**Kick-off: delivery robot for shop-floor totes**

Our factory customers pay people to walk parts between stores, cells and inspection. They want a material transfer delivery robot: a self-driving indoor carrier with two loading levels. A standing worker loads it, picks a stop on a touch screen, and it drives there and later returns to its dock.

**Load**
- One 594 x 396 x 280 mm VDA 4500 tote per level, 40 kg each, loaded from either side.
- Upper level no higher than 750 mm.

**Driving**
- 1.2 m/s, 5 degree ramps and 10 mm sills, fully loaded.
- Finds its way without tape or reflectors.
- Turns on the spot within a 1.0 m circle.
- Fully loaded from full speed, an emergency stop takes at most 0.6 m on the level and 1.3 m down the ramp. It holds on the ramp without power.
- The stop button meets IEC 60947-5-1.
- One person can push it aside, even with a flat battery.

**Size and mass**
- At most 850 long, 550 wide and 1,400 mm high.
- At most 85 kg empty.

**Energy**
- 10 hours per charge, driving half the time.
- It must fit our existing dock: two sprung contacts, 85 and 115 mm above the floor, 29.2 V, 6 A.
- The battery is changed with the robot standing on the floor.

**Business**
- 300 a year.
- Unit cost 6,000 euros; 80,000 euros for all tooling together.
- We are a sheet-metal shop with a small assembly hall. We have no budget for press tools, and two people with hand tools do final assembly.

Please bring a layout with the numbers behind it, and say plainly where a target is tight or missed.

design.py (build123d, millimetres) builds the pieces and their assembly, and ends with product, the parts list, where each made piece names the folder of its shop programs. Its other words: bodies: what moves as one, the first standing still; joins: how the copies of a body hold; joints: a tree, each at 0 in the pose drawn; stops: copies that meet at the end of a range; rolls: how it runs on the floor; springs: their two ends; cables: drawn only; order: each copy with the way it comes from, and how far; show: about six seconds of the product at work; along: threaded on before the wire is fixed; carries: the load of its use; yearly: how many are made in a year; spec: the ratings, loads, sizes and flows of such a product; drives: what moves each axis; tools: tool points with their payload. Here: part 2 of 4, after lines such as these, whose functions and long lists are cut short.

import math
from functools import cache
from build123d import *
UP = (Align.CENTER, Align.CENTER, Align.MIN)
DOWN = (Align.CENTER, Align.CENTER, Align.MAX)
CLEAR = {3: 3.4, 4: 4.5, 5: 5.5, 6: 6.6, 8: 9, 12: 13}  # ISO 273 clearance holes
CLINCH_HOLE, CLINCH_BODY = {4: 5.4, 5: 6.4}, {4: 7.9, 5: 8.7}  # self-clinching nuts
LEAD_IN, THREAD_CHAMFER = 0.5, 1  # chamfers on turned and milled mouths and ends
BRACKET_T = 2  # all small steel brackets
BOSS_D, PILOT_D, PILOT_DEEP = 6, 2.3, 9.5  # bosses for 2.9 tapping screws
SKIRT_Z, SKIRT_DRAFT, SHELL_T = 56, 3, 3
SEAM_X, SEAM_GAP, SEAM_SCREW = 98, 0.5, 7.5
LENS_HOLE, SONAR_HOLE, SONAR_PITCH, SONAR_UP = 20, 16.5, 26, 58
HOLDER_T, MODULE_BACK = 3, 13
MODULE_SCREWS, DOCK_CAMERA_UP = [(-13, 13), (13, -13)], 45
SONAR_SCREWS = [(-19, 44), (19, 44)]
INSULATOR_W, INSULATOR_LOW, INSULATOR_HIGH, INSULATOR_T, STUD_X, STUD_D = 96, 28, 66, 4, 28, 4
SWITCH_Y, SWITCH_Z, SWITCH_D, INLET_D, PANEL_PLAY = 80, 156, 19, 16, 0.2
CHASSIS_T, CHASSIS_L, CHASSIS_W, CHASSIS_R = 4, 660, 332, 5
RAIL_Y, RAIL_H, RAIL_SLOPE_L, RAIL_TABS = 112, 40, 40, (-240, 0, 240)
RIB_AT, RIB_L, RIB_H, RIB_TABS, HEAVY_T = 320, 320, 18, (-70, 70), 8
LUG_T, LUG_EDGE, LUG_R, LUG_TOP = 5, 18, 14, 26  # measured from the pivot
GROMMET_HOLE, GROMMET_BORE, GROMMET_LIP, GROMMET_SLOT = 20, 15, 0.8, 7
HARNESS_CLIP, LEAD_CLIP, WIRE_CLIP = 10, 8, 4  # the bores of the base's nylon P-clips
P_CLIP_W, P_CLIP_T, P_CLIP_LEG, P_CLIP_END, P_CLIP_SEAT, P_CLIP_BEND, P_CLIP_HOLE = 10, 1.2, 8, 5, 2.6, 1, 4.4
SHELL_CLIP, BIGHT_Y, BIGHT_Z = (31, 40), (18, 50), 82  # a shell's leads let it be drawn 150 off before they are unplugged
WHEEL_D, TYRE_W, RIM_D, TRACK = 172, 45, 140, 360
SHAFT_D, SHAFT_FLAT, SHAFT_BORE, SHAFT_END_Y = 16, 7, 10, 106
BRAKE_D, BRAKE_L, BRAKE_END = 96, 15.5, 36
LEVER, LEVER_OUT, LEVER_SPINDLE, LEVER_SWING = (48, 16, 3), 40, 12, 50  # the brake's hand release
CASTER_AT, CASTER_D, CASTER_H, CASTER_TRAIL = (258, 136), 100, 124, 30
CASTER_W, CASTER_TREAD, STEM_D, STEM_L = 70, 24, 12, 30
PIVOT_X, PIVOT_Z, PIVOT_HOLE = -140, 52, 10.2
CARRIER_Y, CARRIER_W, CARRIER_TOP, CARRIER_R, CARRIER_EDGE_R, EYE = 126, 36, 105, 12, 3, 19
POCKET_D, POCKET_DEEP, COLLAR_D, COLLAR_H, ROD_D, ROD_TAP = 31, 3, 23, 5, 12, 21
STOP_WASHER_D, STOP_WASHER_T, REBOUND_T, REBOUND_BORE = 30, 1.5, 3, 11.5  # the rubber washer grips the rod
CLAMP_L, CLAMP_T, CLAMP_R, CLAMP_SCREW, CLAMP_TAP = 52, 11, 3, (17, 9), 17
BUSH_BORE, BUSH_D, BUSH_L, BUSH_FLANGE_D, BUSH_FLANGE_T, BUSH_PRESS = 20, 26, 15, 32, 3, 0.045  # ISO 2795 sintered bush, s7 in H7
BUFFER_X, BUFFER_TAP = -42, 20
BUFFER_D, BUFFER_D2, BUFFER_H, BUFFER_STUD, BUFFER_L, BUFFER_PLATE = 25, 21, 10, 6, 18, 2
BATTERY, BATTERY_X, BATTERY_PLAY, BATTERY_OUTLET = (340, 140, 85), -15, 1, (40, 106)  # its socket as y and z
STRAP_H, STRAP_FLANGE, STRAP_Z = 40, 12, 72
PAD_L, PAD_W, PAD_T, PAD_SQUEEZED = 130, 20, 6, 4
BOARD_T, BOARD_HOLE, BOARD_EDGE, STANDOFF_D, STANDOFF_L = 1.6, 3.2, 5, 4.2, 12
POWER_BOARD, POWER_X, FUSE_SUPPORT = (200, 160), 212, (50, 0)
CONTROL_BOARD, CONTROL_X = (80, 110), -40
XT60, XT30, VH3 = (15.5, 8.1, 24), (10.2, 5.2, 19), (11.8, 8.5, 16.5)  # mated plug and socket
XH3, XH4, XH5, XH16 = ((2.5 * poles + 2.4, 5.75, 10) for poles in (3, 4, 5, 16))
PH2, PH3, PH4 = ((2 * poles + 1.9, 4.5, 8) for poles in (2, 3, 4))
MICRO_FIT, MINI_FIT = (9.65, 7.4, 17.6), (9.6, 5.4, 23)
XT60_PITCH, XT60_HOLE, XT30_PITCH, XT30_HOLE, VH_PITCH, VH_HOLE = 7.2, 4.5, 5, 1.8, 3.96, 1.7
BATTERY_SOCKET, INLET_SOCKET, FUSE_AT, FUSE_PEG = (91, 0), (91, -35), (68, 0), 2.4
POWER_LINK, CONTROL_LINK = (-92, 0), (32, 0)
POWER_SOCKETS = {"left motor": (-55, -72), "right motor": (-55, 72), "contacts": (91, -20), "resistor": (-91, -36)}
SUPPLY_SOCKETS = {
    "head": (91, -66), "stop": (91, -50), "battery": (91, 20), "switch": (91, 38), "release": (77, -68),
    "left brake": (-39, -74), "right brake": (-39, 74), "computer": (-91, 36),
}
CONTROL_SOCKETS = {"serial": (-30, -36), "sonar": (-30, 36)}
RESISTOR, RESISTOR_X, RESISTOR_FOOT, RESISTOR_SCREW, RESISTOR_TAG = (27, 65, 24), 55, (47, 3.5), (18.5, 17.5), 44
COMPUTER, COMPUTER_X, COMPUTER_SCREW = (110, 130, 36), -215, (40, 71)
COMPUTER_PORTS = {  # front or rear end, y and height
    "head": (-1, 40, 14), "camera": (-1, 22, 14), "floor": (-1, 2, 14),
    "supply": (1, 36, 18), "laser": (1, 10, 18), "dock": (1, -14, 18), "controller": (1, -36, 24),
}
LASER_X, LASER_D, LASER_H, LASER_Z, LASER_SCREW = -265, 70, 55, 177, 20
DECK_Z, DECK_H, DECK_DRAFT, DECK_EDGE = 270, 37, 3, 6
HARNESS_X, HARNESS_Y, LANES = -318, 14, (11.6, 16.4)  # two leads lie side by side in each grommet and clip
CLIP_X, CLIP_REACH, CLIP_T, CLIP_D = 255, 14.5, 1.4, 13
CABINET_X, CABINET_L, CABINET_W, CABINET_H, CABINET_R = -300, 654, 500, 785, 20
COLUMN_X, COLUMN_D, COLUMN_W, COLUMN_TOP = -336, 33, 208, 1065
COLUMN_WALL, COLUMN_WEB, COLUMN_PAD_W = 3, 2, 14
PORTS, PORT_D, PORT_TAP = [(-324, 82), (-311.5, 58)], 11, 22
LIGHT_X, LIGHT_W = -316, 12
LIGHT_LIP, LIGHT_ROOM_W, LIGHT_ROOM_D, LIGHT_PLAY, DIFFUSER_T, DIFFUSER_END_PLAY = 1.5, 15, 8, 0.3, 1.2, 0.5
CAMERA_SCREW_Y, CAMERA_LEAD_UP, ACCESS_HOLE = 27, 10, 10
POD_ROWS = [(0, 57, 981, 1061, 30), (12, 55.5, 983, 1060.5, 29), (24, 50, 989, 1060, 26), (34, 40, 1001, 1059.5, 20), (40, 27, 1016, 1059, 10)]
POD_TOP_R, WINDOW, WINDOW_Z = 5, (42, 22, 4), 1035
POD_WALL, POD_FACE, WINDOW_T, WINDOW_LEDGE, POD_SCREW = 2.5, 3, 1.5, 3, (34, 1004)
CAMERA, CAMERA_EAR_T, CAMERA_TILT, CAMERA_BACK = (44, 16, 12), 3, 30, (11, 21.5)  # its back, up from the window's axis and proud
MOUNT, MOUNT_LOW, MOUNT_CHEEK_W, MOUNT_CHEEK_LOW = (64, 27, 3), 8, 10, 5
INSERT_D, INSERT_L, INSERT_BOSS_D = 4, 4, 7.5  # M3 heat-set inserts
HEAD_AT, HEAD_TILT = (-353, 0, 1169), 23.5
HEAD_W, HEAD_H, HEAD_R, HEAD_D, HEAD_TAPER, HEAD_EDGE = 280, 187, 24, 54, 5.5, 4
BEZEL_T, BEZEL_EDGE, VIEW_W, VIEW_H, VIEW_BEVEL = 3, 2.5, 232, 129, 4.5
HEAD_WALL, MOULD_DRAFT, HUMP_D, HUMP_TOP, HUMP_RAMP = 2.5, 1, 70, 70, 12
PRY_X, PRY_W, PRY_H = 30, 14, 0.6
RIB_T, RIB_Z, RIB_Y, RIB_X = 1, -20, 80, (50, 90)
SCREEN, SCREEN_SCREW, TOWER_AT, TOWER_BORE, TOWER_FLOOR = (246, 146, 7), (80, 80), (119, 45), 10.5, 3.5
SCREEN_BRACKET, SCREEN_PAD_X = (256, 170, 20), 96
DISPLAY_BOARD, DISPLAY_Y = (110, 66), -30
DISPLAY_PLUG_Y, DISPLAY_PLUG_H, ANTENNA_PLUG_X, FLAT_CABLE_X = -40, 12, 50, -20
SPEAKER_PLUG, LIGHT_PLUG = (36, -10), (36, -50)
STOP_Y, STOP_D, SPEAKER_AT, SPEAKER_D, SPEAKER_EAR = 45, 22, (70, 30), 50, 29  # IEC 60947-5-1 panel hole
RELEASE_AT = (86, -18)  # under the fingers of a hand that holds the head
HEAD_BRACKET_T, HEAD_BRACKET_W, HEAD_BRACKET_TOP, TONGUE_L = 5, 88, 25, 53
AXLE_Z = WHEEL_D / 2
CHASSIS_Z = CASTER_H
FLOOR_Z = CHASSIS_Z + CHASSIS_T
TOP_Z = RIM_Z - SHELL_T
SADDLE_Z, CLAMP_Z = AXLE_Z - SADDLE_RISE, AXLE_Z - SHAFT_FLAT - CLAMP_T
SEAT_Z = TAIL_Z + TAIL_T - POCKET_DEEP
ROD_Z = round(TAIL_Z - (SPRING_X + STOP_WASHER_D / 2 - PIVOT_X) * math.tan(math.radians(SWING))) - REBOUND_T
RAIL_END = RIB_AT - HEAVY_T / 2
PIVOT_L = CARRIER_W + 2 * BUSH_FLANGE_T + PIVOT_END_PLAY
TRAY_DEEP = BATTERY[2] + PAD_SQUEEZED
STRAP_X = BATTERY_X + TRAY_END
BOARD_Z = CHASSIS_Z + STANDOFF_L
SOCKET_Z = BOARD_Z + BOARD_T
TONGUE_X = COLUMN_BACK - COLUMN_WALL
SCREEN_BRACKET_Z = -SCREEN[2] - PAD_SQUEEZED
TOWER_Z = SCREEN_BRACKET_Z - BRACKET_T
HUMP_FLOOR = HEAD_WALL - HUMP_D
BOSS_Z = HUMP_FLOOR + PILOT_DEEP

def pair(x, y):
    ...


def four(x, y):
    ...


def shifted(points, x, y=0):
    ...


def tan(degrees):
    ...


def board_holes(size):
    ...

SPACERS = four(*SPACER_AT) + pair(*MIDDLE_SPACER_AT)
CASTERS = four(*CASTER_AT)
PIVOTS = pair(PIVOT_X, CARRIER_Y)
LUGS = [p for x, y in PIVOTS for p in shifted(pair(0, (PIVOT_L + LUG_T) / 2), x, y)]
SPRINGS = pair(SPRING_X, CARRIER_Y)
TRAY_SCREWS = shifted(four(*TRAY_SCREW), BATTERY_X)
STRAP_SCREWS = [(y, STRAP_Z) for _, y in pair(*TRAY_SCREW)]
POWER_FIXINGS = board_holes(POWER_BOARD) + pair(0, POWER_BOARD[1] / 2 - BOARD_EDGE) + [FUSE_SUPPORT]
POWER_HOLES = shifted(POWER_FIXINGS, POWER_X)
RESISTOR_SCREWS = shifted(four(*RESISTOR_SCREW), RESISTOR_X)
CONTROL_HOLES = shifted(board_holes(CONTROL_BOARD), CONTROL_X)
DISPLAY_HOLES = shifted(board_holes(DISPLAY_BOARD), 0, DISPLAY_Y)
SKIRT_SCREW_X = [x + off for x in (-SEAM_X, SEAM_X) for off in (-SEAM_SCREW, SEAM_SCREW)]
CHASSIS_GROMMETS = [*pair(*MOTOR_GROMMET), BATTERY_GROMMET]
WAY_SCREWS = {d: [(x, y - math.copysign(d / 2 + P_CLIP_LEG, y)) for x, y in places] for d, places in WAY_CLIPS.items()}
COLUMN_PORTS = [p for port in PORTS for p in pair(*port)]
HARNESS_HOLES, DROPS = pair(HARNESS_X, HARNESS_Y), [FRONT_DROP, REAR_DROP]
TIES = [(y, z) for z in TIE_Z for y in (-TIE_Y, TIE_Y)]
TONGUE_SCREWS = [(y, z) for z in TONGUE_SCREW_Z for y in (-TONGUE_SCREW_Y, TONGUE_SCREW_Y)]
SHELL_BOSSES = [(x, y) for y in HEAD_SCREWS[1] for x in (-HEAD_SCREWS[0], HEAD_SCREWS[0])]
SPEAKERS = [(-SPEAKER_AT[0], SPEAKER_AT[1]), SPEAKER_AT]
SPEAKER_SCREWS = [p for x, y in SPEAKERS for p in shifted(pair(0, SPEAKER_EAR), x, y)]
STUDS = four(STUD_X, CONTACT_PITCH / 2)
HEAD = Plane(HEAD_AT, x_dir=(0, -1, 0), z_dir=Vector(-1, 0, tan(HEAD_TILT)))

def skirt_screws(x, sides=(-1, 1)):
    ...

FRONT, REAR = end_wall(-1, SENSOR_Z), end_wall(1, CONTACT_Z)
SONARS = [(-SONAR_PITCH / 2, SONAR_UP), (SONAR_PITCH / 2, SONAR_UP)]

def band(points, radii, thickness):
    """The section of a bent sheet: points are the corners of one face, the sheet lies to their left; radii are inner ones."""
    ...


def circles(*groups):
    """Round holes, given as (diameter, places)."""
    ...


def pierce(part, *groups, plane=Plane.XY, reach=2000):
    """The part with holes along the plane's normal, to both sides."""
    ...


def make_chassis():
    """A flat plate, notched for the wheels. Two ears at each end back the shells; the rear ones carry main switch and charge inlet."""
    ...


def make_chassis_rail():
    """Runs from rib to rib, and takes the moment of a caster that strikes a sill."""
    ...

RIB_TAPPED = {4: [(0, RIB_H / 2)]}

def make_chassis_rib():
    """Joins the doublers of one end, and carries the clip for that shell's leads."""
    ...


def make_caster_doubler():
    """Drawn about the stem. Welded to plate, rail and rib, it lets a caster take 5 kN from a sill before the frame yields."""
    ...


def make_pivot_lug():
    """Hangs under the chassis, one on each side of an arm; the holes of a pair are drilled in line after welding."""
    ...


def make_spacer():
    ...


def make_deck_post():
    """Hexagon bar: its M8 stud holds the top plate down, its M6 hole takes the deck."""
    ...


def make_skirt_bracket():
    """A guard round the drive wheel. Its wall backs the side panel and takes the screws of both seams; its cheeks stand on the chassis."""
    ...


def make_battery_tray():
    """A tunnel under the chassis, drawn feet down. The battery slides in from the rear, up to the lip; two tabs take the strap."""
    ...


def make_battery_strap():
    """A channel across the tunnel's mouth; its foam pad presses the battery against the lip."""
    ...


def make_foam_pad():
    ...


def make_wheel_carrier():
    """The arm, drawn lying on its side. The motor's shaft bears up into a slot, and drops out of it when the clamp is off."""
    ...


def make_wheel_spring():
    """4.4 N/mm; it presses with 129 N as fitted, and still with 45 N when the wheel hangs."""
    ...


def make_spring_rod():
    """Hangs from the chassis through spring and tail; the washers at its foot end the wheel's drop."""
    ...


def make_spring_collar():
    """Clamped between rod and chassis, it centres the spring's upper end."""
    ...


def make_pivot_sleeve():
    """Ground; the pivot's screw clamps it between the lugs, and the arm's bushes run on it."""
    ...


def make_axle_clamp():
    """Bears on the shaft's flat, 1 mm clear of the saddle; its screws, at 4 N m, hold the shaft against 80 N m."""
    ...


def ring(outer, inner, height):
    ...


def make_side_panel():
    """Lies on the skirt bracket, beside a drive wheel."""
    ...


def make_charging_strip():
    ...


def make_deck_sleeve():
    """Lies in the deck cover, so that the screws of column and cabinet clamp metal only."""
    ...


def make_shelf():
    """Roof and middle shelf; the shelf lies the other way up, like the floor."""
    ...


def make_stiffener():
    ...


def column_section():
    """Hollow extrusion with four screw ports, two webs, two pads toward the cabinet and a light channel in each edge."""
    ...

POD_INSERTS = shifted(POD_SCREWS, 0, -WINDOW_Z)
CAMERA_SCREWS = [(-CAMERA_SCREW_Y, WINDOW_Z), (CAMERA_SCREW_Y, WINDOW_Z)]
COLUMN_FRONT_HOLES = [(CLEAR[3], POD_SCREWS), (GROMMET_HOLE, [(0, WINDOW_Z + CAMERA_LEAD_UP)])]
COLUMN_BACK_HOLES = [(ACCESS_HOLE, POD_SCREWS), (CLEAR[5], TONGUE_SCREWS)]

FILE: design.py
def make_column():
    with BuildPart() as column:
        extrude(Plane.XY.offset(DECK_Z) * column_section(), amount=COLUMN_TOP - DECK_Z, dir=(0, 0, 1))
        extrude(Plane.XY.offset(DECK_Z) * circles((6, COLUMN_PORTS)), amount=PORT_TAP, mode=Mode.SUBTRACT)
        extrude(Plane.YZ.offset(COLUMN_X) * circles((3, CAMERA_SCREWS), *COLUMN_FRONT_HOLES), amount=2 * COLUMN_WALL, mode=Mode.SUBTRACT)
        extrude(Plane.YZ.offset(CABINET_X) * circles((5, TIES), *COLUMN_BACK_HOLES), amount=-8, mode=Mode.SUBTRACT)
    return column.part


def diffuser_section():
    """A channel that slides in behind the lips; x along the robot, y from the channel's floor outward."""
    width, depth = LIGHT_ROOM_W - 2 * LIGHT_PLAY, LIGHT_ROOM_D - LIGHT_PLAY
    face, low = LIGHT_W - 2 * LIGHT_PLAY, (Align.CENTER, Align.MIN)
    with BuildSketch() as section:
        Rectangle(width, depth, align=low)
        Rectangle(face, LIGHT_ROOM_D + LIGHT_LIP - 0.5, align=low)
        Rectangle(width - 2 * DIFFUSER_T, depth - DIFFUSER_T, align=low, mode=Mode.SUBTRACT)
        Rectangle(face - 2 * DIFFUSER_T, depth, align=low, mode=Mode.SUBTRACT)
    return section.sketch


def make_diffuser():
    with BuildPart() as diffuser:
        extrude(diffuser_section(), amount=COLUMN_TOP - DECK_Z - DIFFUSER_END_PLAY, dir=(0, 0, 1))
    return diffuser.part


# Camera pod, drawn with its back on z = 0 and its window on the axis


@cache
def pod_body(wall=0):
    with BuildPart() as body:
        for proud, half, bottom, top, radius in POD_ROWS:
            slant = wall * (1 + (proud / POD_ROWS[-1][0]) ** 2 / 4)
            with BuildSketch(Plane.XY.offset(proud * (1 - bool(wall) * POD_FACE / POD_ROWS[-1][0]))) as section:
                with Locations((0, bottom + slant - WINDOW_Z)):
                    Rectangle(2 * (half - slant), top - bottom - wall - slant, align=(Align.CENTER, Align.MIN))
                fillet(section.vertices().group_by(Axis.Y)[0], radius - wall)
                fillet(section.vertices().group_by(Axis.Y)[-1], POD_TOP_R - wall)
        loft()
    return body.part


def make_camera_pod():
    proud, (width, height, radius) = POD_ROWS[-1][0], WINDOW
    with BuildPart() as pod:
        add(pod_body())
        add(pod_body(POD_WALL), mode=Mode.SUBTRACT)
        posts = extrude(circles((INSERT_BOSS_D, POD_INSERTS)), amount=proud, taper=-MOULD_DRAFT / 2, mode=Mode.PRIVATE)
        add(posts & pod_body(POD_WALL / 2))
        cores = extrude(circles((INSERT_D, POD_INSERTS)), amount=proud, taper=MOULD_DRAFT / 2, mode=Mode.PRIVATE)
        add(cores & pod_body(POD_WALL), mode=Mode.SUBTRACT)
        with BuildSketch(Plane.XY.offset(proud)):
            RectangleRounded(width + 0.4, height + 0.4, radius + 0.2)
        extrude(amount=-WINDOW_T, mode=Mode.SUBTRACT)
        with BuildSketch(Plane.XY.offset(proud)):
            RectangleRounded(width - 2 * WINDOW_LEDGE, height - 2 * WINDOW_LEDGE, 2)
        extrude(amount=-2 * POD_FACE, mode=Mode.SUBTRACT)
    return pod.part


CAMERA_SEAT = Plane((0, *CAMERA_BACK), x_dir=(1, 0, 0), z_dir=(0, -tan(CAMERA_TILT), 1))
CAMERA_EARS = shifted(CAMERA_SCREWS, 0, -WINDOW_Z)


def make_camera_mount():
    """Two cheeks tip the depth camera down, so that it sees the floor from 0.6 m ahead."""
    width, height, foot = MOUNT
    with BuildPart() as mount:
        with BuildSketch():
            with Locations([(x, MOUNT_CHEEK_LOW) for x, _ in CAMERA_EARS]):
                Rectangle(MOUNT_CHEEK_W, height - MOUNT_LOW - MOUNT_CHEEK_LOW, align=(Align.CENTER, Align.MIN))
        extrude(amount=2 * CAMERA_BACK[1])
        split(bisect_by=CAMERA_SEAT, keep=Keep.BOTTOM)
        with BuildSketch():
            with Locations((0, -MOUNT_LOW)):
                Rectangle(width, height, align=(Align.CENTER, Align.MIN))
            with Locations((0, CAMERA_LEAD_UP + GROMMET_HOLE / 2)):  # room for the grommet
                SlotCenterToCenter(GROMMET_HOLE, GROMMET_HOLE + 6, rotation=90, mode=Mode.SUBTRACT)
            with Locations(CAMERA_EARS):
                Circle(CLEAR[3] / 2, mode=Mode.SUBTRACT)
        extrude(amount=foot)
        with Locations(CAMERA_SEAT), Locations(CAMERA_EARS):
            Hole(PILOT_D / 2, PILOT_DEEP)
    return mount.part


def make_camera_window():
    with BuildPart() as window:
        with BuildSketch():
            RectangleRounded(*WINDOW)
        extrude(amount=WINDOW_T)
    return window.part


# Head


def head_outline(inset=0):
    with BuildSketch() as outline:
        RectangleRounded(HEAD_W - 2 * inset, HEAD_H - 2 * inset, HEAD_R - inset)
    return outline.sketch


def bosses(places, foot, top):
    """Drafted bosses with pilot holes for tapping screws, from a wall at z = foot to z = top."""
    way = (0, 0, math.copysign(1, foot - top))
    with BuildPart() as posts:
        extrude(Plane.XY.offset(top) * circles((BOSS_D, places)), amount=abs(foot - top), dir=way, taper=-MOULD_DRAFT)
        extrude(Plane.XY.offset(top) * circles((PILOT_D, places)), amount=abs(foot - top), dir=way, taper=MOULD_DRAFT / 2, mode=Mode.SUBTRACT)
    return posts.part


def pry_slots():
    """In the bezel's lower edge, to lever it off; one of them clears the shell's gate mark."""
    with BuildPart() as slots:
        with BuildSketch(Plane.XY.offset(-BEZEL_T)):
            with Locations((-PRY_X, -HEAD_H / 2), (PRY_X, -HEAD_H / 2)):
                Rectangle(PRY_W, 2 * HEAD_WALL + 0.6)
        extrude(amount=PRY_H, taper=5 * MOULD_DRAFT)
    return slots.part


def make_head_bezel():
    """A frame with a bevelled opening; its lip centres it in the shell, and four ribs centre the screen."""
    with BuildPart() as bezel:
        extrude(Plane.XY.offset(-BEZEL_T) * head_outline(), amount=2 * BEZEL_T, taper=MOULD_DRAFT)
        fillet(bezel.edges().group_by(Axis.Z)[-1], BEZEL_EDGE)
        extrude(Plane.XY.offset(-BEZEL_T) * head_outline(HEAD_WALL + 0.6), amount=-BEZEL_T, taper=HEAD_TAPER)
        extrude(head_outline(HEAD_WALL + 2.1), amount=-2 * BEZEL_T, taper=-MOULD_DRAFT, mode=Mode.SUBTRACT)
        with BuildSketch(Plane.XY.offset(BEZEL_T)):
            RectangleRounded(VIEW_W + 2 * VIEW_BEVEL, VIEW_H + 2 * VIEW_BEVEL, VIEW_BEVEL + 1)
        with BuildSketch(Plane.XY.offset(1)):
            RectangleRounded(VIEW_W, VIEW_H, 1)
        loft(mode=Mode.SUBTRACT)
        with BuildSketch():
            RectangleRounded(VIEW_W, VIEW_H, 1)
        extrude(amount=BEZEL_T, mode=Mode.SUBTRACT)
        with BuildSketch():
            with Locations(pair(0, SCREEN[1] / 2 + 1.05)):
                Rectangle(100, 1.5)
            with Locations((-SCREEN[0] / 2 - 1.05, 0), (SCREEN[0] / 2 + 1.05, 0)):
                Rectangle(1.5, 60)
        extrude(amount=-BEZEL_T, taper=MOULD_DRAFT)
        add(pry_slots(), mode=Mode.SUBTRACT)
        add(bosses(four(*SCREEN_SCREW), 0, SCREEN_BRACKET_Z))
    return bezel.part


def in_head(x, z):
    """A place of the robot's middle plane as (y, z) of the head."""
    point = HEAD.to_local_coords(Vector(x, 0, z))
    return point.Y, point.Z


def upright_at(x, depth):
    """The head's y at which an upright line through x reaches a depth behind the glass."""
    tilt = math.radians(HEAD_TILT)
    return (x - HEAD_AT[0] - depth * math.cos(tilt)) / math.sin(tilt)


@cache
def head_body(wall=0):
    """The tapered tub with the hump on its back, which runs down into the neck; with a wall, the room in it."""
    back, deep, root = TONGUE_X + 0.3 + HEAD_WALL - wall, HUMP_D - wall, HEAD_D - 2 * HEAD_EDGE
    throat = COLUMN_X + 1 + wall / math.sin(math.radians(HEAD_TILT))
    chin = (wall + (HEAD_D - HEAD_EDGE - BEZEL_T) * tan(HEAD_TAPER) - HEAD_H / 2, HEAD_EDGE - HEAD_D)
    with BuildPart() as body:
        extrude(Plane.XY.offset(-BEZEL_T) * head_outline(wall), amount=BEZEL_T + wall - HEAD_D, taper=HEAD_TAPER)
        fillet(body.edges().group_by(Axis.Z)[0], HEAD_EDGE - wall)
        with BuildSketch(Plane.YZ) as side:
            top = HUMP_TOP - wall / 2
            Polygon(
                (chin[0] + 0.5, -root), (chin[0] + 0.5, chin[1]), in_head(throat, COLUMN_TOP),
                in_head(back, COLUMN_TOP), (upright_at(back, deep), -deep), (top, -deep),
                (top + HUMP_RAMP * (deep - root) / (HUMP_D - HEAD_D), -root), align=None,
            )
            fillet(side.vertices().filter_by(lambda v: abs(v.Y + deep) < 0.01), 2 * HEAD_EDGE - wall)
        hump = extrude(amount=HEAD_W, both=True, mode=Mode.PRIVATE)
        with BuildSketch(Plane.XY.offset(-root)):
            Rectangle(COLUMN_W + 1 - 2 * wall, 2 * HEAD_H)
        add(hump & extrude(amount=-HEAD_D, taper=MOULD_DRAFT, mode=Mode.PRIVATE))
    return body.part


def head_towers():
    """Four hollow towers reach from the back to the screen's bracket."""
    with BuildPart() as towers:
        extrude(Plane.XY.offset(TOWER_Z) * circles((TOWER_BORE + 4, four(*TOWER_AT))), amount=-HEAD_D - TOWER_Z + 1, taper=-MOULD_DRAFT)
    return towers.part


def head_ribs():
    """Gussets beside the bracket stiffen the top wall, and a web ties each tower to its side wall."""
    with BuildPart() as ribs:
        with BuildSketch(Plane.XY.offset(RIB_Z)):
            with Locations([(side * x, RIB_Y) for x in RIB_X for side in (-1, 1)]):
                Rectangle(RIB_T, HEAD_H / 2 - RIB_Y, align=(Align.CENTER, Align.MIN))
            with Locations(four((TOWER_AT[0] + HEAD_W / 2) / 2, TOWER_AT[1])):
                Rectangle(HEAD_W / 2 - TOWER_AT[0], RIB_T)
        extrude(amount=-HEAD_D - RIB_Z, taper=-MOULD_DRAFT / 2)
        add(head_body(HEAD_WALL / 2), mode=Mode.INTERSECT)
    return ribs.part


def speaker_grille():
    with BuildSketch() as grille:
        with Locations(SPEAKERS):
            Circle(1.25)
            for count in (6, 12, 18):
                with PolarLocations(count, count):
                    Circle(1.25)
    return grille.sketch


def make_head_shell():
    with BuildPart() as shell:
        add(head_body())
        add(head_body(HEAD_WALL), mode=Mode.SUBTRACT)
        add(head_towers())
        add(head_ribs())
        extrude(
            Plane.XY.offset(TOWER_Z - TOWER_FLOOR) * circles((TOWER_BORE, four(*TOWER_AT))), amount=-HEAD_D,
            taper=-MOULD_DRAFT, mode=Mode.SUBTRACT,
        )
        extrude(Plane.XY.offset(TOWER_Z) * circles((CLEAR[4], four(*TOWER_AT))), amount=-TOWER_FLOOR, mode=Mode.SUBTRACT)
        add(bosses(SHELL_BOSSES + SPEAKER_SCREWS, HUMP_FLOOR, BOSS_Z))
        with BuildSketch(Plane.XY.offset(HUMP_FLOOR)):  # a ring seals each speaker to its grille
            with Locations(SPEAKERS):
                Circle(SPEAKER_D / 2 - 0.5)
                Circle(SPEAKER_D / 2 - 2.2, mode=Mode.SUBTRACT)
        extrude(amount=PILOT_DEEP, taper=MOULD_DRAFT)
        extrude(Plane.XY.offset(HUMP_FLOOR) * speaker_grille(), amount=-HEAD_WALL, mode=Mode.SUBTRACT)
        buttons = circles((STOP_D + 0.3, [(0, STOP_Y)]), (SWITCH_D + PANEL_PLAY, [RELEASE_AT]))
        extrude(Plane.XY.offset(HUMP_FLOOR) * buttons, amount=-HEAD_WALL, mode=Mode.SUBTRACT)
    return shell.part


def make_head_bracket():
    """Its tongue goes down into the column; the head's shell is screwed to the leaning part, and its neck bears on the tongue."""
    knee, top = (HEAD.from_local_coords((0, y, BOSS_Z)) for y in (upright_at(TONGUE_X, -BOSS_Z), HEAD_BRACKET_TOP))
    with BuildPart() as bracket:
        section = band([(TONGUE_X, COLUMN_TOP - TONGUE_L), (knee.X, knee.Z), (top.X, top.Z)], [HEAD_BRACKET_T], HEAD_BRACKET_T)
        extrude(Plane.XZ * section, amount=HEAD_BRACKET_W / 2, both=True)
        extrude(Plane.YZ.offset(TONGUE_X) * circles((5, TONGUE_SCREWS)), amount=-HEAD_BRACKET_T, mode=Mode.SUBTRACT)
    return pierce(bracket.part, (CLEAR[3], SHELL_BOSSES), plane=HEAD)


SCREEN_CLINCHED = {STANDOFF_D: DISPLAY_HOLES, CLINCH_HOLE[4]: four(*TOWER_AT)}


def make_screen_bracket():
    """Presses the screen into the bezel through two foam pads, and carries the display computer."""
    with BuildPart() as bracket:
        with BuildSketch():
            RectangleRounded(*SCREEN_BRACKET)
            with Locations((0, 40)):  # the screen's flat cable passes here
                RectangleRounded(160, 60, 8, mode=Mode.SUBTRACT)
            with Locations((0, DISPLAY_Y)):
                RectangleRounded(80, 56, 8, mode=Mode.SUBTRACT)
        extrude(amount=BRACKET_T)
    return pierce(bracket.part, (CLEAR[3], four(*SCREEN_SCREW)), *SCREEN_CLINCHED.items())


# Circuit boards


def bare_board(size, fixings):
    with BuildPart() as board:
        with BuildSketch():
            RectangleRounded(*size, 3)
        extrude(amount=BOARD_T)
    return pierce(board.part, (BOARD_HOLE, fixings))


def make_power_board():
    """With the holes for the pins of the heavy sockets and the peg of the main fuse's holder."""
    pins = lambda pitch, sockets: [(x + side * pitch / 2, y) for x, y in sockets for side in (-1, 1)]
    return pierce(
        bare_board(POWER_BOARD, POWER_FIXINGS), (XT60_HOLE, pins(XT60_PITCH, [BATTERY_SOCKET])),
        (XT30_HOLE, pins(XT30_PITCH, POWER_SOCKETS.values())), (VH_HOLE, [INLET_SOCKET, *pins(2 * VH_PITCH, [INLET_SOCKET])]),
        (FUSE_PEG, [FUSE_AT]),
    )


def make_controller_board():
    return bare_board(CONTROL_BOARD, board_holes(CONTROL_BOARD))


# Bought units, drawn to their catalogue sizes


def make_hub_stator():
    """Winding, encoder and driver sit on the fixed shaft; the leads leave through its bore, potted. The flat faces +x."""
    carrier, end = TRACK / 2 - CARRIER_Y - CARRIER_W / 2, TRACK / 2 - SHAFT_END_Y
    with BuildPart() as stator:
        with BuildSketch(Plane.XZ):
            Polygon(
                (0, -BRAKE_END), (8.5, -BRAKE_END), (8.5, -5), (42, -5), (42, -15), (59, -15), (59, 15), (42, 15), (42, 5), (8.5, 5),
                (8.5, 25), (11, 25), (11, carrier), (SHAFT_D / 2, carrier), (SHAFT_D / 2, end - 1),
                (SHAFT_D / 2 - 1, end), (SHAFT_BORE / 2, end), (SHAFT_BORE / 2, 0), (0, 0), align=None,
            )
        revolve(axis=Axis.Z)
        with Locations((SHAFT_FLAT, 0, carrier)):
            Box(SHAFT_D, SHAFT_D, end, align=(Align.MIN, Align.CENTER, Align.MIN), mode=Mode.SUBTRACT)
    return stator.part


def make_hub_brake():
    """Keyed to the fixed shaft. Its springs press a friction disc of the rotor; its coil lifts them."""
    with BuildPart() as brake:
        with BuildSketch(Plane.XY.offset(-BRAKE_END)):
            Circle(BRAKE_D / 2)
            Circle(8.5, mode=Mode.SUBTRACT)
        extrude(amount=BRAKE_L)
    return brake.part


def make_brake_lever():
    """Reached under the skirt's edge. Swung forward past its cam's centre, it holds the brake off without power, and its switch bars driving."""
    length, width, thickness = LEVER
    with BuildPart() as lever:
        with BuildSketch(Plane.XY.offset(-LEVER_OUT)):
            with Locations((length / 2 - width / 4, 0)):
                SlotOverall(length + width / 2, width)
        extrude(amount=-thickness)
        with Locations((0, 0, -LEVER_OUT)):
            Cylinder(LEVER_SPINDLE / 2, LEVER_OUT - BRAKE_END, align=UP)
    return lever.part


def make_hub_rotor():
    """Magnet ring and two covers, each with a sealed ball bearing; a cap on the outer one holds the brake."""
    r, w, room, back = RIM_D / 2, TYRE_W / 2, BRAKE_D / 2 + 0.5, BRAKE_END + 0.5
    with BuildPart() as rotor:
        with BuildSketch(Plane.XZ):
            Polygon(
                (0, -back - 2), (room + 1, -back - 2), (room + 2.5, -back - 0.5), (room + 2.5, 2 - w), (r - 4, 2 - w), (r - 4, -w),
                (r, -w), (r, w), (r - 4, w), (r - 4, w - 2), (30, w - 2), (24, w + 2), (0, w + 2), align=None,
            )
            Polygon(
                (0, -back), (room, -back), (room, -20), (8.55, -20), (8.55, -8), (24, -8), (24, -17), (60, -17), (60, 17),
                (24, 17), (24, 8), (8.55, 8), (8.55, w + 2), (0, w + 2), align=None, mode=Mode.SUBTRACT,
            )
        revolve(axis=Axis.Z)
        with Locations((0, 0, w - 1), (0, 0, 1 - w)), PolarLocations(r - 9, 6):
            Cylinder(3, 2)
        Hole(LEVER_SPINDLE / 2 + 0.05)  # sealed on the lever's spindle
    return rotor.part


def make_tyre():
    with BuildPart() as tyre:
        with BuildSketch(Plane.XZ) as tread:
            with Locations((RIM_D / 2, 0)):
                Rectangle((WHEEL_D - RIM_D) / 2, TYRE_W, align=(Align.MIN, Align.CENTER))
            fillet(tread.vertices().group_by(Axis.X)[-1], 7)
            with Locations([(WHEEL_D / 2, y) for y in (-10, 0, 10)]):
                Rectangle(4, 2.5, mode=Mode.SUBTRACT)
        revolve(axis=Axis.Z)
    return tyre.part


def make_caster_mount():
    with BuildPart() as mount:
        Cylinder(STEM_D / 2, STEM_L, align=UP)
        chamfer(mount.edges().sort_by(Axis.Z)[-1], THREAD_CHAMFER)
        extrude(socket(30), amount=-6)  # a spanner holds it here
        with Locations((0, 0, -6)):
            Cylinder(18, 8, align=DOWN)  # ball race
        Cylinder(6, 55, align=DOWN)  # swivel pin
    return mount.part


def make_caster_hood():
    axle, gap = CASTER_D / 2 - CASTER_H, CASTER_W - 2 * CASTER_TREAD - 1
    with BuildPart() as hood:
        with BuildSketch(Plane.XZ):
            with Locations((CASTER_TRAIL, axle)):
                Circle(CASTER_D / 2 + 3)
                Rectangle(3 * CASTER_D, 3 * CASTER_D, rotation=35, align=(Align.CENTER, Align.MAX), mode=Mode.SUBTRACT)
        extrude(amount=CASTER_W / 2 - 0.5, both=True)
        fillet(hood.edges().filter_by(GeomType.CIRCLE), 1.5)
        with Locations((0, 0, -14.2)):
            Cylinder(gap / 2 + 1.5, CASTER_D / 2, align=DOWN)
        with Locations(Location((CASTER_TRAIL, 0, axle), (90, 0, 0))):
            Cylinder(30, gap)
            with Locations((0, 0, (CASTER_W + gap) / 4), (0, 0, -(CASTER_W + gap) / 4)):
                Cylinder(CASTER_D / 2 + 1, (CASTER_W - gap) / 2, mode=Mode.SUBTRACT)
            Cylinder(4, CASTER_W - 8)  # steel axle
        Cylinder(6.1, 55.2, align=DOWN, mode=Mode.SUBTRACT)
    return hood.part


def make_caster_wheel():
    """Its outer face lies on z = 0."""
    with BuildPart() as wheel:
        Cylinder(CASTER_D / 2, CASTER_TREAD, align=DOWN)
        fillet(wheel.edges().filter_by(GeomType.CIRCLE), 2.5)
        Cylinder(38, 1.5, align=DOWN, mode=Mode.SUBTRACT)
        Cylinder(12, 1.5, align=DOWN)
        with Locations((0, 0, -3.9)):
            Cylinder(4.1, CASTER_TREAD, align=DOWN, mode=Mode.SUBTRACT)
    return wheel.part


def make_bush():
    with BuildPart() as bush:
        Cylinder(BUSH_FLANGE_D / 2, BUSH_FLANGE_T, align=UP)
        Cylinder((BUSH_D + BUSH_PRESS) / 2, BUSH_L - BUSH_FLANGE_T, align=DOWN)
        Hole(BUSH_BORE / 2)
        rims = bush.edges().filter_by(GeomType.CIRCLE).group_by(Axis.Z)
        chamfer(rims[0] + rims[-1], 0.4)
    return bush.part


def make_buffer():
    with BuildPart() as foot:
        with Locations((0, 0, -BUFFER_H / 2)):
            Cone(BUFFER_D2 / 2, BUFFER_D / 2, BUFFER_H)
        fillet(foot.edges().group_by(Axis.Z)[0], 0.06 * BUFFER_D)
        with Locations((0, 0, -BUFFER_PLATE / 2)):
            Cylinder(BUFFER_D / 2 - 1, BUFFER_PLATE, mode=Mode.SUBTRACT)  # rubber reaches round the plate's edge
    return foot.part


def make_buffer_stud():
    with BuildPart() as stud:
        with Locations((0, 0, BUFFER_L / 2)):
            Cylinder(BUFFER_STUD / 2, BUFFER_L)
        chamfer(stud.edges().group_by(Axis.Z)[-1], BUFFER_STUD * 0.1)
        with Locations((0, 0, -BUFFER_PLATE / 2)):
            Cylinder(BUFFER_D / 2 - 1, BUFFER_PLATE)
    return stud.part


def make_battery():
    with BuildPart() as battery:
        Box(*BATTERY, align=UP)
        fillet(battery.edges(), 4)
        with Locations((BATTERY[0] / 2, BATTERY_OUTLET[0], BATTERY_OUTLET[1] - CHASSIS_Z + TRAY_DEEP)):
            Box(12, 18, 14)  # keyed plug for supply and gauge
    return battery.part


def make_chopper_resistor():
    """A finned housing on a foot, with a tag at each end."""
    width, length, height = RESISTOR
    with BuildPart() as resistor:
        Box(*RESISTOR, align=UP)
        with Locations((0, 0, height)), GridLocations(5, 0, 5, 1):
            Box(2, length, 5, mode=Mode.SUBTRACT)
        Box(RESISTOR_FOOT[0], length, RESISTOR_FOOT[1], align=UP)
        with Locations((0, 0, height / 2)):
            Cylinder(1.5, 2 * RESISTOR_TAG, rotation=(90, 0, 0))
    return pierce(resistor.part, (CLEAR[4], four(*RESISTOR_SCREW)))


def make_computer():
    length, width, height = COMPUTER
    with BuildPart() as computer:
        Box(*COMPUTER, align=UP)
        Box(length - 10, 2 * COMPUTER_SCREW[1] + 12, BRACKET_T, align=UP)
        with Locations((0, 0, height)), GridLocations(0, 8, 1, 15):  # cooling fins
            Box(length, 5, 10, mode=Mode.SUBTRACT)
        with Locations([(end * length / 2, y, z) for end, y, z in COMPUTER_PORTS.values()]):
            Box(6, 12, 7)  # keyed plugs
    return pierce(computer.part, (CLEAR[4], four(*COMPUTER_SCREW)))


def make_laser_scanner():
    with BuildPart() as scanner:
        with BuildSketch(Plane.XZ) as side:
            r = LASER_D / 2
            Polygon((0, 0), (r, 0), (r, 33), (r - 2, 35), (r - 4, LASER_H), (0, LASER_H), align=None)
            fillet(side.vertices().group_by(Axis.Y)[-1].sort_by(Axis.X)[-1], 3)
        revolve(axis=Axis.Z)
        with Locations((r, 0, 9)):
            Box(10, 12, 8)  # plug
        with Locations(four(LASER_SCREW, LASER_SCREW)):
            Cylinder(1.5, 6, align=UP, mode=Mode.SUBTRACT)
    return scanner.part


def board_camera():
    """The floor camera in front and the dock camera behind, each drawn in the plane of the skirt."""
    with BuildPart() as camera:
        with Locations((0, 0, -MODULE_BACK)):
            Box(32, 32, BOARD_T, align=DOWN)
            Cylinder(LENS_HOLE / 2 - 0.3, MODULE_BACK + 0.5, align=UP)
        with Locations((0, 0, 0.5)):
            Cylinder(6, 1, align=DOWN, mode=Mode.SUBTRACT)
        with Locations((0, 10, -MODULE_BACK - BOARD_T)):
            Box(10, 5, 4, align=DOWN)  # plug
    return pierce(camera.part, (BOARD_HOLE, MODULE_SCREWS))

def make_ultrasonic_sensor():
    with BuildPart() as sensor:
        with Locations((0, SONAR_UP - 5, -MODULE_BACK)):
            Box(46, 27, BOARD_T, align=DOWN)
        with Locations([(x, y, -MODULE_BACK) for x, y in SONARS]):
            Cylinder(8, MODULE_BACK - 0.3, align=UP)
        with Locations([(x, y, -0.3) for x, y in SONARS]):
            Cylinder(6.5, 1.5, align=DOWN, mode=Mode.SUBTRACT)
        with Locations((0, SONAR_UP - 2, -MODULE_BACK - BOARD_T)):
            Box(12, 6, 6, align=DOWN)  # plug
    return pierce(sensor.part, (BOARD_HOLE, SONAR_SCREWS))


def make_depth_camera():
    with BuildPart() as camera:
        Box(*CAMERA, align=UP)
        fillet(camera.edges().filter_by(Axis.Z), 4)
        with BuildSketch():
            SlotCenterToCenter(2 * CAMERA_SCREW_Y, 9)
        extrude(amount=CAMERA_EAR_T)
        with Locations((-7, 0, CAMERA[2]), (7, 0, CAMERA[2])):  # emitter and lens
            Cylinder(4, 0.5, align=DOWN, mode=Mode.SUBTRACT)
        with Locations((0, -4)):
            Box(12, 7, 4, align=DOWN)  # plug
    return pierce(camera.part, (CLEAR[3], CAMERA_EARS))


def make_touch_screen():
    with BuildPart() as screen:
        with BuildSketch():
            RectangleRounded(*SCREEN[:2], 3)
        extrude(amount=-SCREEN[2])
    return screen.part


def make_display_computer():
    """Drawn about the head's middle, with its bare face on z = 0."""
    with BuildPart() as board:
        with Locations((0, DISPLAY_Y)):
            Box(*DISPLAY_BOARD, BOARD_T, align=DOWN)
        with Locations((-LANES[1], DISPLAY_PLUG_Y), (LANES[1], DISPLAY_PLUG_Y)):  # supply and Ethernet
            Box(15, 14, DISPLAY_PLUG_H, align=DOWN)
        small = [(side * x, y) for x, y in (SPEAKER_PLUG, LIGHT_PLUG) for side in (-1, 1)]
        with Locations(*small, (FLAT_CABLE_X, DISPLAY_Y + DISPLAY_BOARD[1] / 2 - 2.5)):
            Box(12, 5, 6, align=DOWN)
        with Locations((-ANTENNA_PLUG_X, DISPLAY_Y), (ANTENNA_PLUG_X, DISPLAY_Y)):
            Cylinder(1.5, 4, align=DOWN)
        with Locations((0, DISPLAY_Y + 12)), GridLocations(4, 0, 7, 1):  # the processor's heat sink
            Box(2, 24, 9, align=DOWN)
    return pierce(board.part, (BOARD_HOLE, DISPLAY_HOLES))


def make_speaker():
    """It sounds toward -z."""
    with BuildPart() as speaker:
        with BuildSketch():
            Circle(SPEAKER_D / 2)
            SlotCenterToCenter(2 * SPEAKER_EAR, 8, rotation=90)
        extrude(amount=1.5)
        with Locations((0, 0, 1.5)):
            Cone(SPEAKER_D / 2 - 3, 15, 8, align=UP)
            Cylinder(15, 17, align=UP)
        Cone(SPEAKER_D / 2 - 5, 7, 6, align=UP, mode=Mode.SUBTRACT)
    return pierce(speaker.part, (BOARD_HOLE, pair(0, SPEAKER_EAR)))


def make_antenna():
    with BuildPart() as antenna:
        Box(12, 40, 1.2, align=UP)
    return antenna.part


def make_light_strip():
    """Its back lies on y = 0; it hangs down from the sleeve of its lead."""
    length, back = COLUMN_TOP - DECK_Z - 10, (Align.CENTER, Align.MIN, Align.MAX)
    with BuildPart() as strip:
        Box(8, 0.6, length, align=back)
        Box(8, 5, 10, align=back)
        with Locations([(0, 0, -z) for z in range(25, length, 30)]):
            Box(5, 2, 5, align=back)
    return strip.part


def make_stop_body():
    with BuildPart() as body:
        Cylinder(14.75, 11, align=UP)
        fillet(body.edges().group_by(Axis.Z)[-1], 1.2)
        Cylinder(STOP_D / 2, 13, align=DOWN)
        with Locations((0, 0, 11)):
            Cylinder(9.15, 6, align=DOWN, mode=Mode.SUBTRACT)
    return body.part


def make_stop_head():
    with BuildPart() as head:
        with Locations((0, 0, 20)):
            Cylinder(20, 19, align=UP)
        fillet(head.edges().group_by(Axis.Z)[-1], 9.5)
        fillet(head.edges().group_by(Axis.Z)[0], 1.5)
        with Locations((0, 0, 10)):
            Cylinder(9, 10, align=UP)
    return head.part


def make_stop_nut():
    with BuildPart() as nut:
        add(ring(29, STOP_D, 6))
        with PolarLocations(14.5, 12):
            Cylinder(1.5, 6, align=UP, mode=Mode.SUBTRACT)
    return nut.part


def make_stop_contacts():
    with BuildPart() as contacts:
        with Locations((0, 0, -13)):
            Box(29.5, 29.5, 6, align=DOWN)
        fillet(contacts.edges().filter_by(Axis.Z), 2)
        with Locations((-5, 0, -19), (5, 0, -19)):
            Box(9.7, 38, 28, align=DOWN)
        with Locations((0, 0, -39)), GridLocations(10, 38, 2, 2):  # the wires go in at the ends
            Box(4.5, 12, 4.5, mode=Mode.SUBTRACT)
    return contacts.part


def push_switch():
    """The main switch and the brake release."""
    with BuildPart() as switch:
        Cylinder(11, 2, align=UP)
        chamfer(switch.edges().group_by(Axis.Z)[-1], 1)
        Cylinder(7.5, 3, align=UP)
        Cylinder(SWITCH_D / 2, 16, align=DOWN)
        Cylinder(8, 30, align=DOWN)
    return switch.part


def make_charge_inlet():
    """Its flange lies inside the wall, on z = 0."""
    with BuildPart() as inlet:
        Cylinder(INLET_D / 2, 11.5, align=UP)
        Cylinder(9.5, 2.5, align=DOWN)
        Cylinder(INLET_D / 2, 12, align=DOWN)
        with Locations((0, 0, 1)):
            Cylinder(6.6, 11, align=UP, mode=Mode.SUBTRACT)
            with PolarLocations(3.8, 3):
                Cylinder(1, 8.5, align=UP)
    return inlet.part


def make_ring_terminal():
    """The wire leaves along +x."""
    with BuildPart() as terminal:
        with BuildSketch():
            Circle(4.25)
            Rectangle(9, 4, align=(Align.MIN, Align.CENTER))
            Circle(2.15, mode=Mode.SUBTRACT)
        extrude(amount=0.8)
        with Locations(Location((8, 0, 2), (0, 90, 0))):
            Cylinder(2.45, 10, align=UP)
    return terminal.part


def connector(size):
    """A board socket with its plug in it; the bevel is the key."""
    with BuildPart() as mated:
        Box(*size, align=UP)
        chamfer(mated.edges().filter_by(Axis.Z).group_by(Axis.X)[0], size[1] / 4)
    return mated.part


def grommet(hole, bore, plate):
    with BuildPart() as sleeve:
        Cylinder(hole / 2 + 2.5, 2, align=UP)
        fillet(sleeve.edges(), 0.8)
        Cylinder(hole / 2, plate, align=DOWN)
        with Locations((0, 0, -plate)):  # the tapered lip snaps through the hole
            Cone(hole / 2 - 0.5, hole / 2 + GROMMET_LIP, 3, align=DOWN)
        Hole(bore / 2)
    return sleeve.part


def make_cable_clip():
    """The cables run along y; the screw is at +x."""
    with BuildPart() as clip:
        with BuildSketch(Plane.XZ):
            with Locations((0, CLIP_D / 2 + CLIP_T)):
                Circle(CLIP_D / 2 + CLIP_T)
            Rectangle(CLIP_REACH + 6, 3, align=(Align.MIN, Align.MIN))
            with Locations((0, CLIP_D / 2 + CLIP_T)):
                Circle(CLIP_D / 2, mode=Mode.SUBTRACT)
        extrude(amount=6, both=True)
    return pierce(clip.part, (5.3, [(CLIP_REACH, 0)]))


@cache
def p_clip(bore):
    """The leads run along y; the screw is at +x."""
    screw, z, upper = bore / 2 + P_CLIP_LEG, bore / 2 + P_CLIP_T, P_CLIP_SEAT - P_CLIP_T / 2
    loop, bend, end = (bore + P_CLIP_T) / 2, P_CLIP_BEND + P_CLIP_T / 2, screw + P_CLIP_END
    fall = math.degrees(math.asin((z - upper - bend) / (loop + bend)))
    knee = (loop + bend) * math.cos(math.radians(fall))
    with BuildPart() as clip:
        with BuildLine(Plane.XZ):
            Line((end, P_CLIP_T / 2), (0, P_CLIP_T / 2))
            CenterArc((0, z), loop, -90, -270 - fall)
            CenterArc((knee, upper + bend), bend, 180 - fall, 90 + fall)
            Line((knee, upper), (end, upper))
        with BuildSketch(Plane.YZ.offset(end)):
            Rectangle(P_CLIP_W, P_CLIP_T, align=(Align.CENTER, Align.MIN))
        sweep()
        with Locations((screw, 0)):
            Hole(P_CLIP_HOLE / 2)
        fillet(clip.edges().filter_by(Axis.Z).group_by(Axis.X)[-1], 0.4 * P_CLIP_W)
    return clip.part


# Standard fasteners

BUTTON_HEAD = {3: 5.7, 4: 7.6, 5: 9.5, 6: 10.5, 8: 14}  # ISO 7380
KEY = {3: 2, 4: 2.5, 5: 3, 6: 4, 8: 5}
HEAD_FLANGE = {4: (9.4, 0.8), 5: (11.8, 1)}  # ISO 7380-2
CAP_HEAD = {6: (10, 5), 10: (16, 8)}  # ISO 4762: head, key
LOCK_NUT = {10: (16, 8.4, 11.4), 12: (18, 10.8, 14.4)}  # ISO 7040: flats, hexagon's height, height


def socket(key):
    with BuildSketch() as hexagon:
        RegularPolygon(key / 2, 6, major_radius=False)
    return hexagon.sketch


@cache
def button_screw(d, length):
    r, height = BUTTON_HEAD[d] / 2, 0.55 * d
    with BuildPart() as screw:
        with BuildSketch(Plane.XZ):
            with BuildLine():
                Polyline(
                    (0.38 * d, height), (0, height), (0, -length), (0.38 * d, -length), (d / 2, 0.12 * d - length),
                    (d / 2, 0), (r, 0), (r, 0.15 * height),
                )
                RadiusArc((r, 0.15 * height), (0.38 * d, height), -1.3 * r)
            make_face()
        revolve(axis=Axis.Z)
        extrude(Plane.XY.offset(height) * socket(KEY[d]), amount=-0.6 * height, mode=Mode.SUBTRACT)
    return screw.part


@cache
def flanged_screw(d, length):
    with BuildPart() as screw:
        add(button_screw(d, length))
        Cylinder(HEAD_FLANGE[d][0] / 2, HEAD_FLANGE[d][1], align=UP)
    return screw.part


@cache
def cap_screw(d, length):
    across, key = CAP_HEAD[d]
    with BuildPart() as screw:
        Cylinder(across / 2, d, align=UP)
        Cylinder(d / 2, length, align=DOWN)
        chamfer(screw.edges().sort_by(Axis.Z)[0:1] + screw.edges().sort_by(Axis.Z)[-1:], LEAD_IN)
        extrude(Plane.XY.offset(d) * socket(key), amount=-0.55 * d, mode=Mode.SUBTRACT)
    return screw.part


@cache
def tapping_screw(length):
    """Pan head, 2.9."""
    with BuildPart() as screw:
        with BuildSketch(Plane.XZ):
            Polygon((0, -length), (0.3, -length), (1.45, 2.3 - length), (1.45, 0), (2.75, 0), (2.75, 1.4), (1.8, 2.4), (0, 2.4), align=None)
        revolve(axis=Axis.Z)
        with Locations((0, 0, 2.4)), PolarLocations(0, 2, angular_range=180):
            Box(2.8, 0.7, 1.3, align=DOWN, mode=Mode.SUBTRACT)
    return screw.part


@cache
def hex_nut(d, flats, height, collar=0):
    with BuildPart() as nut:
        extrude(socket(flats), amount=height)
        if collar:
            Cylinder(0.47 * flats, collar, align=UP)
        Hole(d / 2)
    return nut.part


def lock_nut(d):
    return hex_nut(d, *LOCK_NUT[d])


@cache
def clinch_nut(d):
    with BuildPart() as nut:
        Cylinder(CLINCH_BODY[d] / 2, 2, align=UP)
        Cylinder(CLINCH_HOLE[d] / 2, 0.9, align=DOWN)
        Hole(d / 2)
    return nut.part


def make_standoff():
    return ring(STANDOFF_D, 3, STANDOFF_L)


def make_insert():
    with BuildPart() as insert:
        Cylinder(INSERT_D / 2, INSERT_L, align=DOWN)
        Hole(1.5)
    return insert.part


def make_stud():
    with BuildPart() as stud:
        Cylinder(STUD_D / 2, 20, align=UP)
        chamfer(stud.edges().sort_by(Axis.Z)[-1], 0.45)
    return stud.part


# Places of the copies

FLIP = Rot(180, 0, 0)
SIDES = {"left": -1, "right": 1}
POD = Plane((COLUMN_X, 0, WINDOW_Z), x_dir=(0, -1, 0), z_dir=(-1, 0, 0))
DEPTH_CAMERA = Plane(POD.location * CAMERA_SEAT.location)
LIGHT_TOP = COLUMN_TOP - 4
AXLES = [Plane((0, side * TRACK / 2, AXLE_Z), x_dir=(0, 0, -1), z_dir=(0, -side, 0)).location for side in SIDES.values()]
CARRIERS = pair(0, CARRIER_Y)
CLAMP_SCREWS = [p for x, y in CARRIERS for p in shifted(four(*CLAMP_SCREW), x, y)]
BUFFERS = pair(BUFFER_X, CARRIER_Y)
RIBS = [Plane((end * RAIL_END, 0, FLOOR_Z), x_dir=(0, end, 0), z_dir=(end, 0, 0)) for end in (-1, 1)]
DOUBLERS = [Plane((x, y, FLOOR_Z + HEAVY_T / 2), x_dir=(x, 0, 0), z_dir=(0, 0, x * y)) for x, y in CASTERS]
STRAP = Plane((STRAP_X, 0, STRAP_Z), x_dir=(0, 1, 0), z_dir=(1, 0, 0))
SHELL_SCREWS = [place for x in (-SEAM_X - SEAM_SCREW, SEAM_X + SEAM_SCREW) for place in skirt_screws(x)]
PANEL_SCREWS = [place for side in SIDES.values() for x in (SEAM_SCREW - SEAM_X, SEAM_X - SEAM_SCREW) for place in skirt_screws(x, [side])]
SKIRT_NUTS = [place for side in SIDES.values() for x in SKIRT_SCREW_X for place in skirt_screws(x, [side])]
STUD_NUT_Z, STUD_NUT_H = -SHELL_T - 0.4, 3.2
TERMINALS = STUDS[:2]
DISPLAY_Z = SCREEN_BRACKET_Z - STANDOFF_L
STOP = HEAD.location * Pos(0, STOP_Y, -HUMP_D) * Rot(0, 180, 0)
RELEASE = HEAD.location * Pos(*RELEASE_AT, -HUMP_D) * Rot(0, 180, 0)
# Each pin-out on a board has a housing of its own, and no other plug is of the stop's family.
SOCKETS = {name: (POWER_X + x, y) for name, (x, y) in (POWER_SOCKETS | SUPPLY_SOCKETS).items()}
SOCKETS |= {name: (CONTROL_X + x, y) for name, (x, y) in CONTROL_SOCKETS.items()}
SOCKETS |= {"power link": (POWER_X + POWER_LINK[0], POWER_LINK[1]), "control link": (CONTROL_X + CONTROL_LINK[0], CONTROL_LINK[1])}


def on(places, z, frame=Plane.XY, turn=Location()):
    """One place for each (x, y), at a height over a plane."""
    return [frame.location * Pos(x, y, z) * turn for x, y in places]


def behind(places, x):
    """Places (y, z) on an upright face, for screws that are driven toward the front."""
    return on(places, x, Plane.YZ)


def across(y, reach):
    """On the left (y < 0) or right pivot's axis, so far outside (+) or inside (-) the arm's middle, and facing away from it."""
    way = math.copysign(1, y * reach)
    return Plane((PIVOT_X, y + way * abs(reach), PIVOT_Z), x_dir=(1, 0, 0), z_dir=(0, way, 0)).location


def upright(x, y, z):
    """For a plate that is drawn flat and stands along the robot, with its first face at y."""
    return Plane.XZ.offset(-y).location * Pos(x, z)


def sockets(*names, turn=0):
    return on([SOCKETS[name] for name in names], SOCKET_Z, turn=Rot(0, 0, turn))


RIB_CLIPS = [on(RIB_TAPPED[4], HEAVY_T, rib, Rot(0, 0, 90))[0] for rib in RIBS]
SHELL_CLIPS = [on([SHELL_CLIP], -MODULE_BACK, wall, Rot(0, 0, 90) * FLIP)[0] for wall in (FRONT, REAR)]
BASE_CLIPS = {d: [Pos(x, y, FLOOR_Z) * Rot(0, 0, math.copysign(90, y)) for x, y in places] for d, places in WAY_SCREWS.items()}
BASE_CLIPS[LEAD_CLIP] += RIB_CLIPS
CLIP_LOOPS = {d: [p * Rot(0, 0, 180) * Pos(-d / 2 - P_CLIP_LEG, 0) for p in screws + SHELL_CLIPS * (d == LEAD_CLIP)] for d, screws in BASE_CLIPS.items()}
LEVERS = [axle * Rot(0, 0, side * LEVER_SWING / 2) for axle, side in zip(AXLES, SIDES.values())]

if __name__ == "__main__":
    rail, lug, spacer, deck_post, skirt_bracket = make_chassis_rail(), make_pivot_lug(), make_spacer(), make_deck_post(), make_skirt_bracket()
    carrier, clamp, pivot_sleeve, bush, pad = make_wheel_carrier(), make_axle_clamp(), make_pivot_sleeve(), make_bush(), make_foam_pad()
    buffer, buffer_stud, stator, brake, rotor, tyre = make_buffer(), make_buffer_stud(), make_hub_stator(), make_hub_brake(), make_hub_rotor(), make_tyre()
    mount, hood, caster_wheel = make_caster_mount(), make_caster_hood(), make_caster_wheel()
    panel, strip, shelf, stiffener, diffuser = make_side_panel(), make_charging_strip(), make_shelf(), make_stiffener(), make_diffuser()
    light, speaker, antenna, terminal = make_light_strip(), make_speaker(), make_antenna(), make_ring_terminal()
    clip, sleeve, standoff, stud = make_cable_clip(), make_deck_sleeve(), make_standoff(), make_stud()
    rib, doubler, lever, insert = make_chassis_rib(), make_caster_doubler(), make_brake_lever(), make_insert()
    spring, rod, collar = make_wheel_spring(), make_spring_rod(), make_spring_collar()
    rebound, stop_washer = ring(STOP_WASHER_D, REBOUND_BORE, REBOUND_T), ring(STOP_WASHER_D, 6.4, STOP_WASHER_T)
    xt30, xh4, xh5, xh16 = connector(XT30), connector(XH4), connector(XH5), connector(XH16)
    half_turns = [Rot(0, 0, 180), Location()]
    assembly = Compound(children=[
        Location((0, 0, CHASSIS_Z)) * make_chassis(),  # Chassis-1
        *[upright(x, y + CHASSIS_T / 2, FLOOR_Z) * rail for x, y in pair(0, RAIL_Y)],  # Chassis rail
        *[p.location * rib for p in RIBS],  # Chassis rib
        *[p.location * doubler for p in DOUBLERS],  # Caster doubler
        *[upright(x, y + LUG_T / 2, PIVOT_Z) * lug for x, y in LUGS],  # Pivot lug
        *[p * grommet(GROMMET_HOLE, GROMMET_BORE, CHASSIS_T) for p in on(CHASSIS_GROMMETS, FLOOR_Z) + on(DROPS, TOP_Z)],  # Grommet
        *[p * mount for p in on(CASTERS, CASTER_H)],  # Caster mount
        *[p * hood for p in on(CASTERS, CASTER_H)],  # Caster hood
        *[Location((x + CASTER_TRAIL, y + side * CASTER_W / 2, CASTER_D / 2), (-90 * side, 0, 0)) * caster_wheel for x, y in CASTERS for side in (-1, 1)],  # Caster wheel
        *[p * lock_nut(STEM_D) for p in on(CASTERS, FLOOR_Z + HEAVY_T)],  # Caster nut
        *[p * spacer for p in on(SPACERS, FLOOR_Z)],  # Spacer
        *[p * button_screw(8, 20) for p in on(SPACERS, CHASSIS_Z, turn=FLIP)],  # Spacer screw
        *[upright(x, y, 0) * carrier for x, y in CARRIERS],  # Wheel carrier
        *[across(y, way * CARRIER_W / 2) * bush for _, y in PIVOTS for way in (-1, 1)],  # Bush
        *[upright(x, y, PIVOT_Z) * pivot_sleeve for x, y in PIVOTS],  # Pivot sleeve
        *[across(y, PIVOT_L / 2 + LUG_T) * cap_screw(10, 65) for _, y in PIVOTS],  # Pivot screw
        *[across(y, -PIVOT_L / 2 - LUG_T) * lock_nut(10) for _, y in PIVOTS],  # Pivot nut
        *[p * buffer for p in on(BUFFERS, CARRIER_TOP, turn=FLIP)],  # Buffer
        *[p * buffer_stud for p in on(BUFFERS, CARRIER_TOP, turn=FLIP)],  # Buffer stud
        *[p * spring for p in on(SPRINGS, SEAT_Z)],  # Wheel spring
        *[p * rod for p in on(SPRINGS, ROD_Z)],  # Spring rod
        *[p * collar for p in on(SPRINGS, CHASSIS_Z - COLLAR_H)],  # Spring collar
        *[p * rebound for p in on(SPRINGS, ROD_Z)],  # Rebound washer
        *[p * stop_washer for p in on(SPRINGS, ROD_Z - STOP_WASHER_T)],  # Stop washer
        *[p * button_screw(6, 20) for p in on(SPRINGS, FLOOR_Z) + on(SPRINGS, ROD_Z - STOP_WASHER_T, turn=FLIP)],  # Rod screw
        *[p * stator for p in AXLES],  # Hub stator
        *[p * brake for p in AXLES],  # Hub brake
        *[p * lever for p in LEVERS],  # Brake lever
        *[p * rotor for p in AXLES],  # Hub rotor
        *[p * tyre for p in AXLES],  # Tyre
        *[p * clamp for p in on(CARRIERS, CLAMP_Z)],  # Axle clamp
        *[p * cap_screw(6, 25) for p in on(CLAMP_SCREWS, CLAMP_Z, turn=FLIP)],  # Clamp screw
        Location((BATTERY_X, 0, CHASSIS_Z)) * FLIP * make_battery_tray(),  # Battery tray-1
        *[p * clinch_nut(5) for p in on(TRAY_SCREWS, FLOOR_Z)],  # Tray nut
        *[p * button_screw(5, 10) for p in on(TRAY_SCREWS, CHASSIS_Z - BRACKET_T, turn=FLIP)],  # Tray screw
        Location((BATTERY_X, 0, CHASSIS_Z - TRAY_DEEP)) * make_battery(),  # Battery-1
        STRAP.location * make_battery_strap(),  # Battery strap-1
        *[p * pad for p in [Location((BATTERY_X + PAD_W - BATTERY[0] / 2, 0, CHASSIS_Z - PAD_T)), STRAP.location * Pos(0, 0, -PAD_T) * Rot(0, 0, 90), *on([(-SCREEN_PAD_X, 0), (SCREEN_PAD_X, 0)], SCREEN_BRACKET_Z, HEAD)]],  # Foam pad
        *[p * clinch_nut(4) for p in on(STRAP_SCREWS, STRAP_X - BRACKET_T, Plane.YZ, FLIP)],  # Strap nut
        *[p * button_screw(4, 8) for p in behind(STRAP_SCREWS, STRAP_X + BRACKET_T)],  # Strap screw
        *[p * standoff for p in on(POWER_HOLES + CONTROL_HOLES, CHASSIS_Z) + on(DISPLAY_HOLES, SCREEN_BRACKET_Z, HEAD, FLIP)],  # Standoff
        Location((POWER_X, 0, BOARD_Z)) * make_power_board(),  # Power board-1
        Location((CONTROL_X, 0, BOARD_Z)) * make_controller_board(),  # Controller board-1
        Location((POWER_X + BATTERY_SOCKET[0], BATTERY_SOCKET[1], SOCKET_Z)) * connector(XT60),  # Battery connector-1
        Location((POWER_X + INLET_SOCKET[0], INLET_SOCKET[1], SOCKET_Z)) * connector(VH3),  # Inlet connector-1
        *[p * xt30 for p in sockets("left motor", "right motor", "contacts")],  # Power connector
        sockets("resistor")[0] * connector(XT30),  # Resistor connector-1
        *[p * xh4 for p in sockets("head", "computer")],  # Signal connector
        *[p * xh5 for p in sockets("left brake", "right brake")],  # Brake connector
        sockets("battery")[0] * connector(XH3),  # Gauge connector-1
        sockets("stop")[0] * connector(MICRO_FIT),  # Stop connector-1
        sockets("switch")[0] * connector(MINI_FIT),  # Switch connector-1
        sockets("release")[0] * connector(PH2),  # Release connector-1
        sockets("serial")[0] * connector(PH3),  # Serial connector-1
        sockets("sonar")[0] * connector(PH4),  # Sonar connector-1
        *[p * xh16 for p in sockets("power link", "control link", turn=90)],  # Link connector
        *[p * p_clip(HARNESS_CLIP) for p in CLIP_LOOPS[HARNESS_CLIP]],  # Harness clip
        *[p * p_clip(LEAD_CLIP) for p in CLIP_LOOPS[LEAD_CLIP]],  # Lead clip
        *[p * p_clip(WIRE_CLIP) for p in CLIP_LOOPS[WIRE_CLIP]],  # Wire clip
        *[p * Pos(0, 0, P_CLIP_SEAT) * button_screw(4, 6) for p in BASE_CLIPS[HARNESS_CLIP] + BASE_CLIPS[WIRE_CLIP] + BASE_CLIPS[LEAD_CLIP]],  # Harness screw
        *[p * button_screw(3, 6) for p in on(POWER_HOLES + CONTROL_HOLES, SOCKET_Z) + on(DISPLAY_HOLES, DISPLAY_Z - BOARD_T, HEAD, FLIP)],  # Board screw
        Location((RESISTOR_X, 0, FLOOR_Z)) * make_chopper_resistor(),  # Chopper resistor-1
        *[p * button_screw(4, 8) for p in on(RESISTOR_SCREWS, FLOOR_Z + RESISTOR_FOOT[1])],  # Resistor screw
        Location((COMPUTER_X, 0, FLOOR_Z)) * make_computer(),  # Computer-1
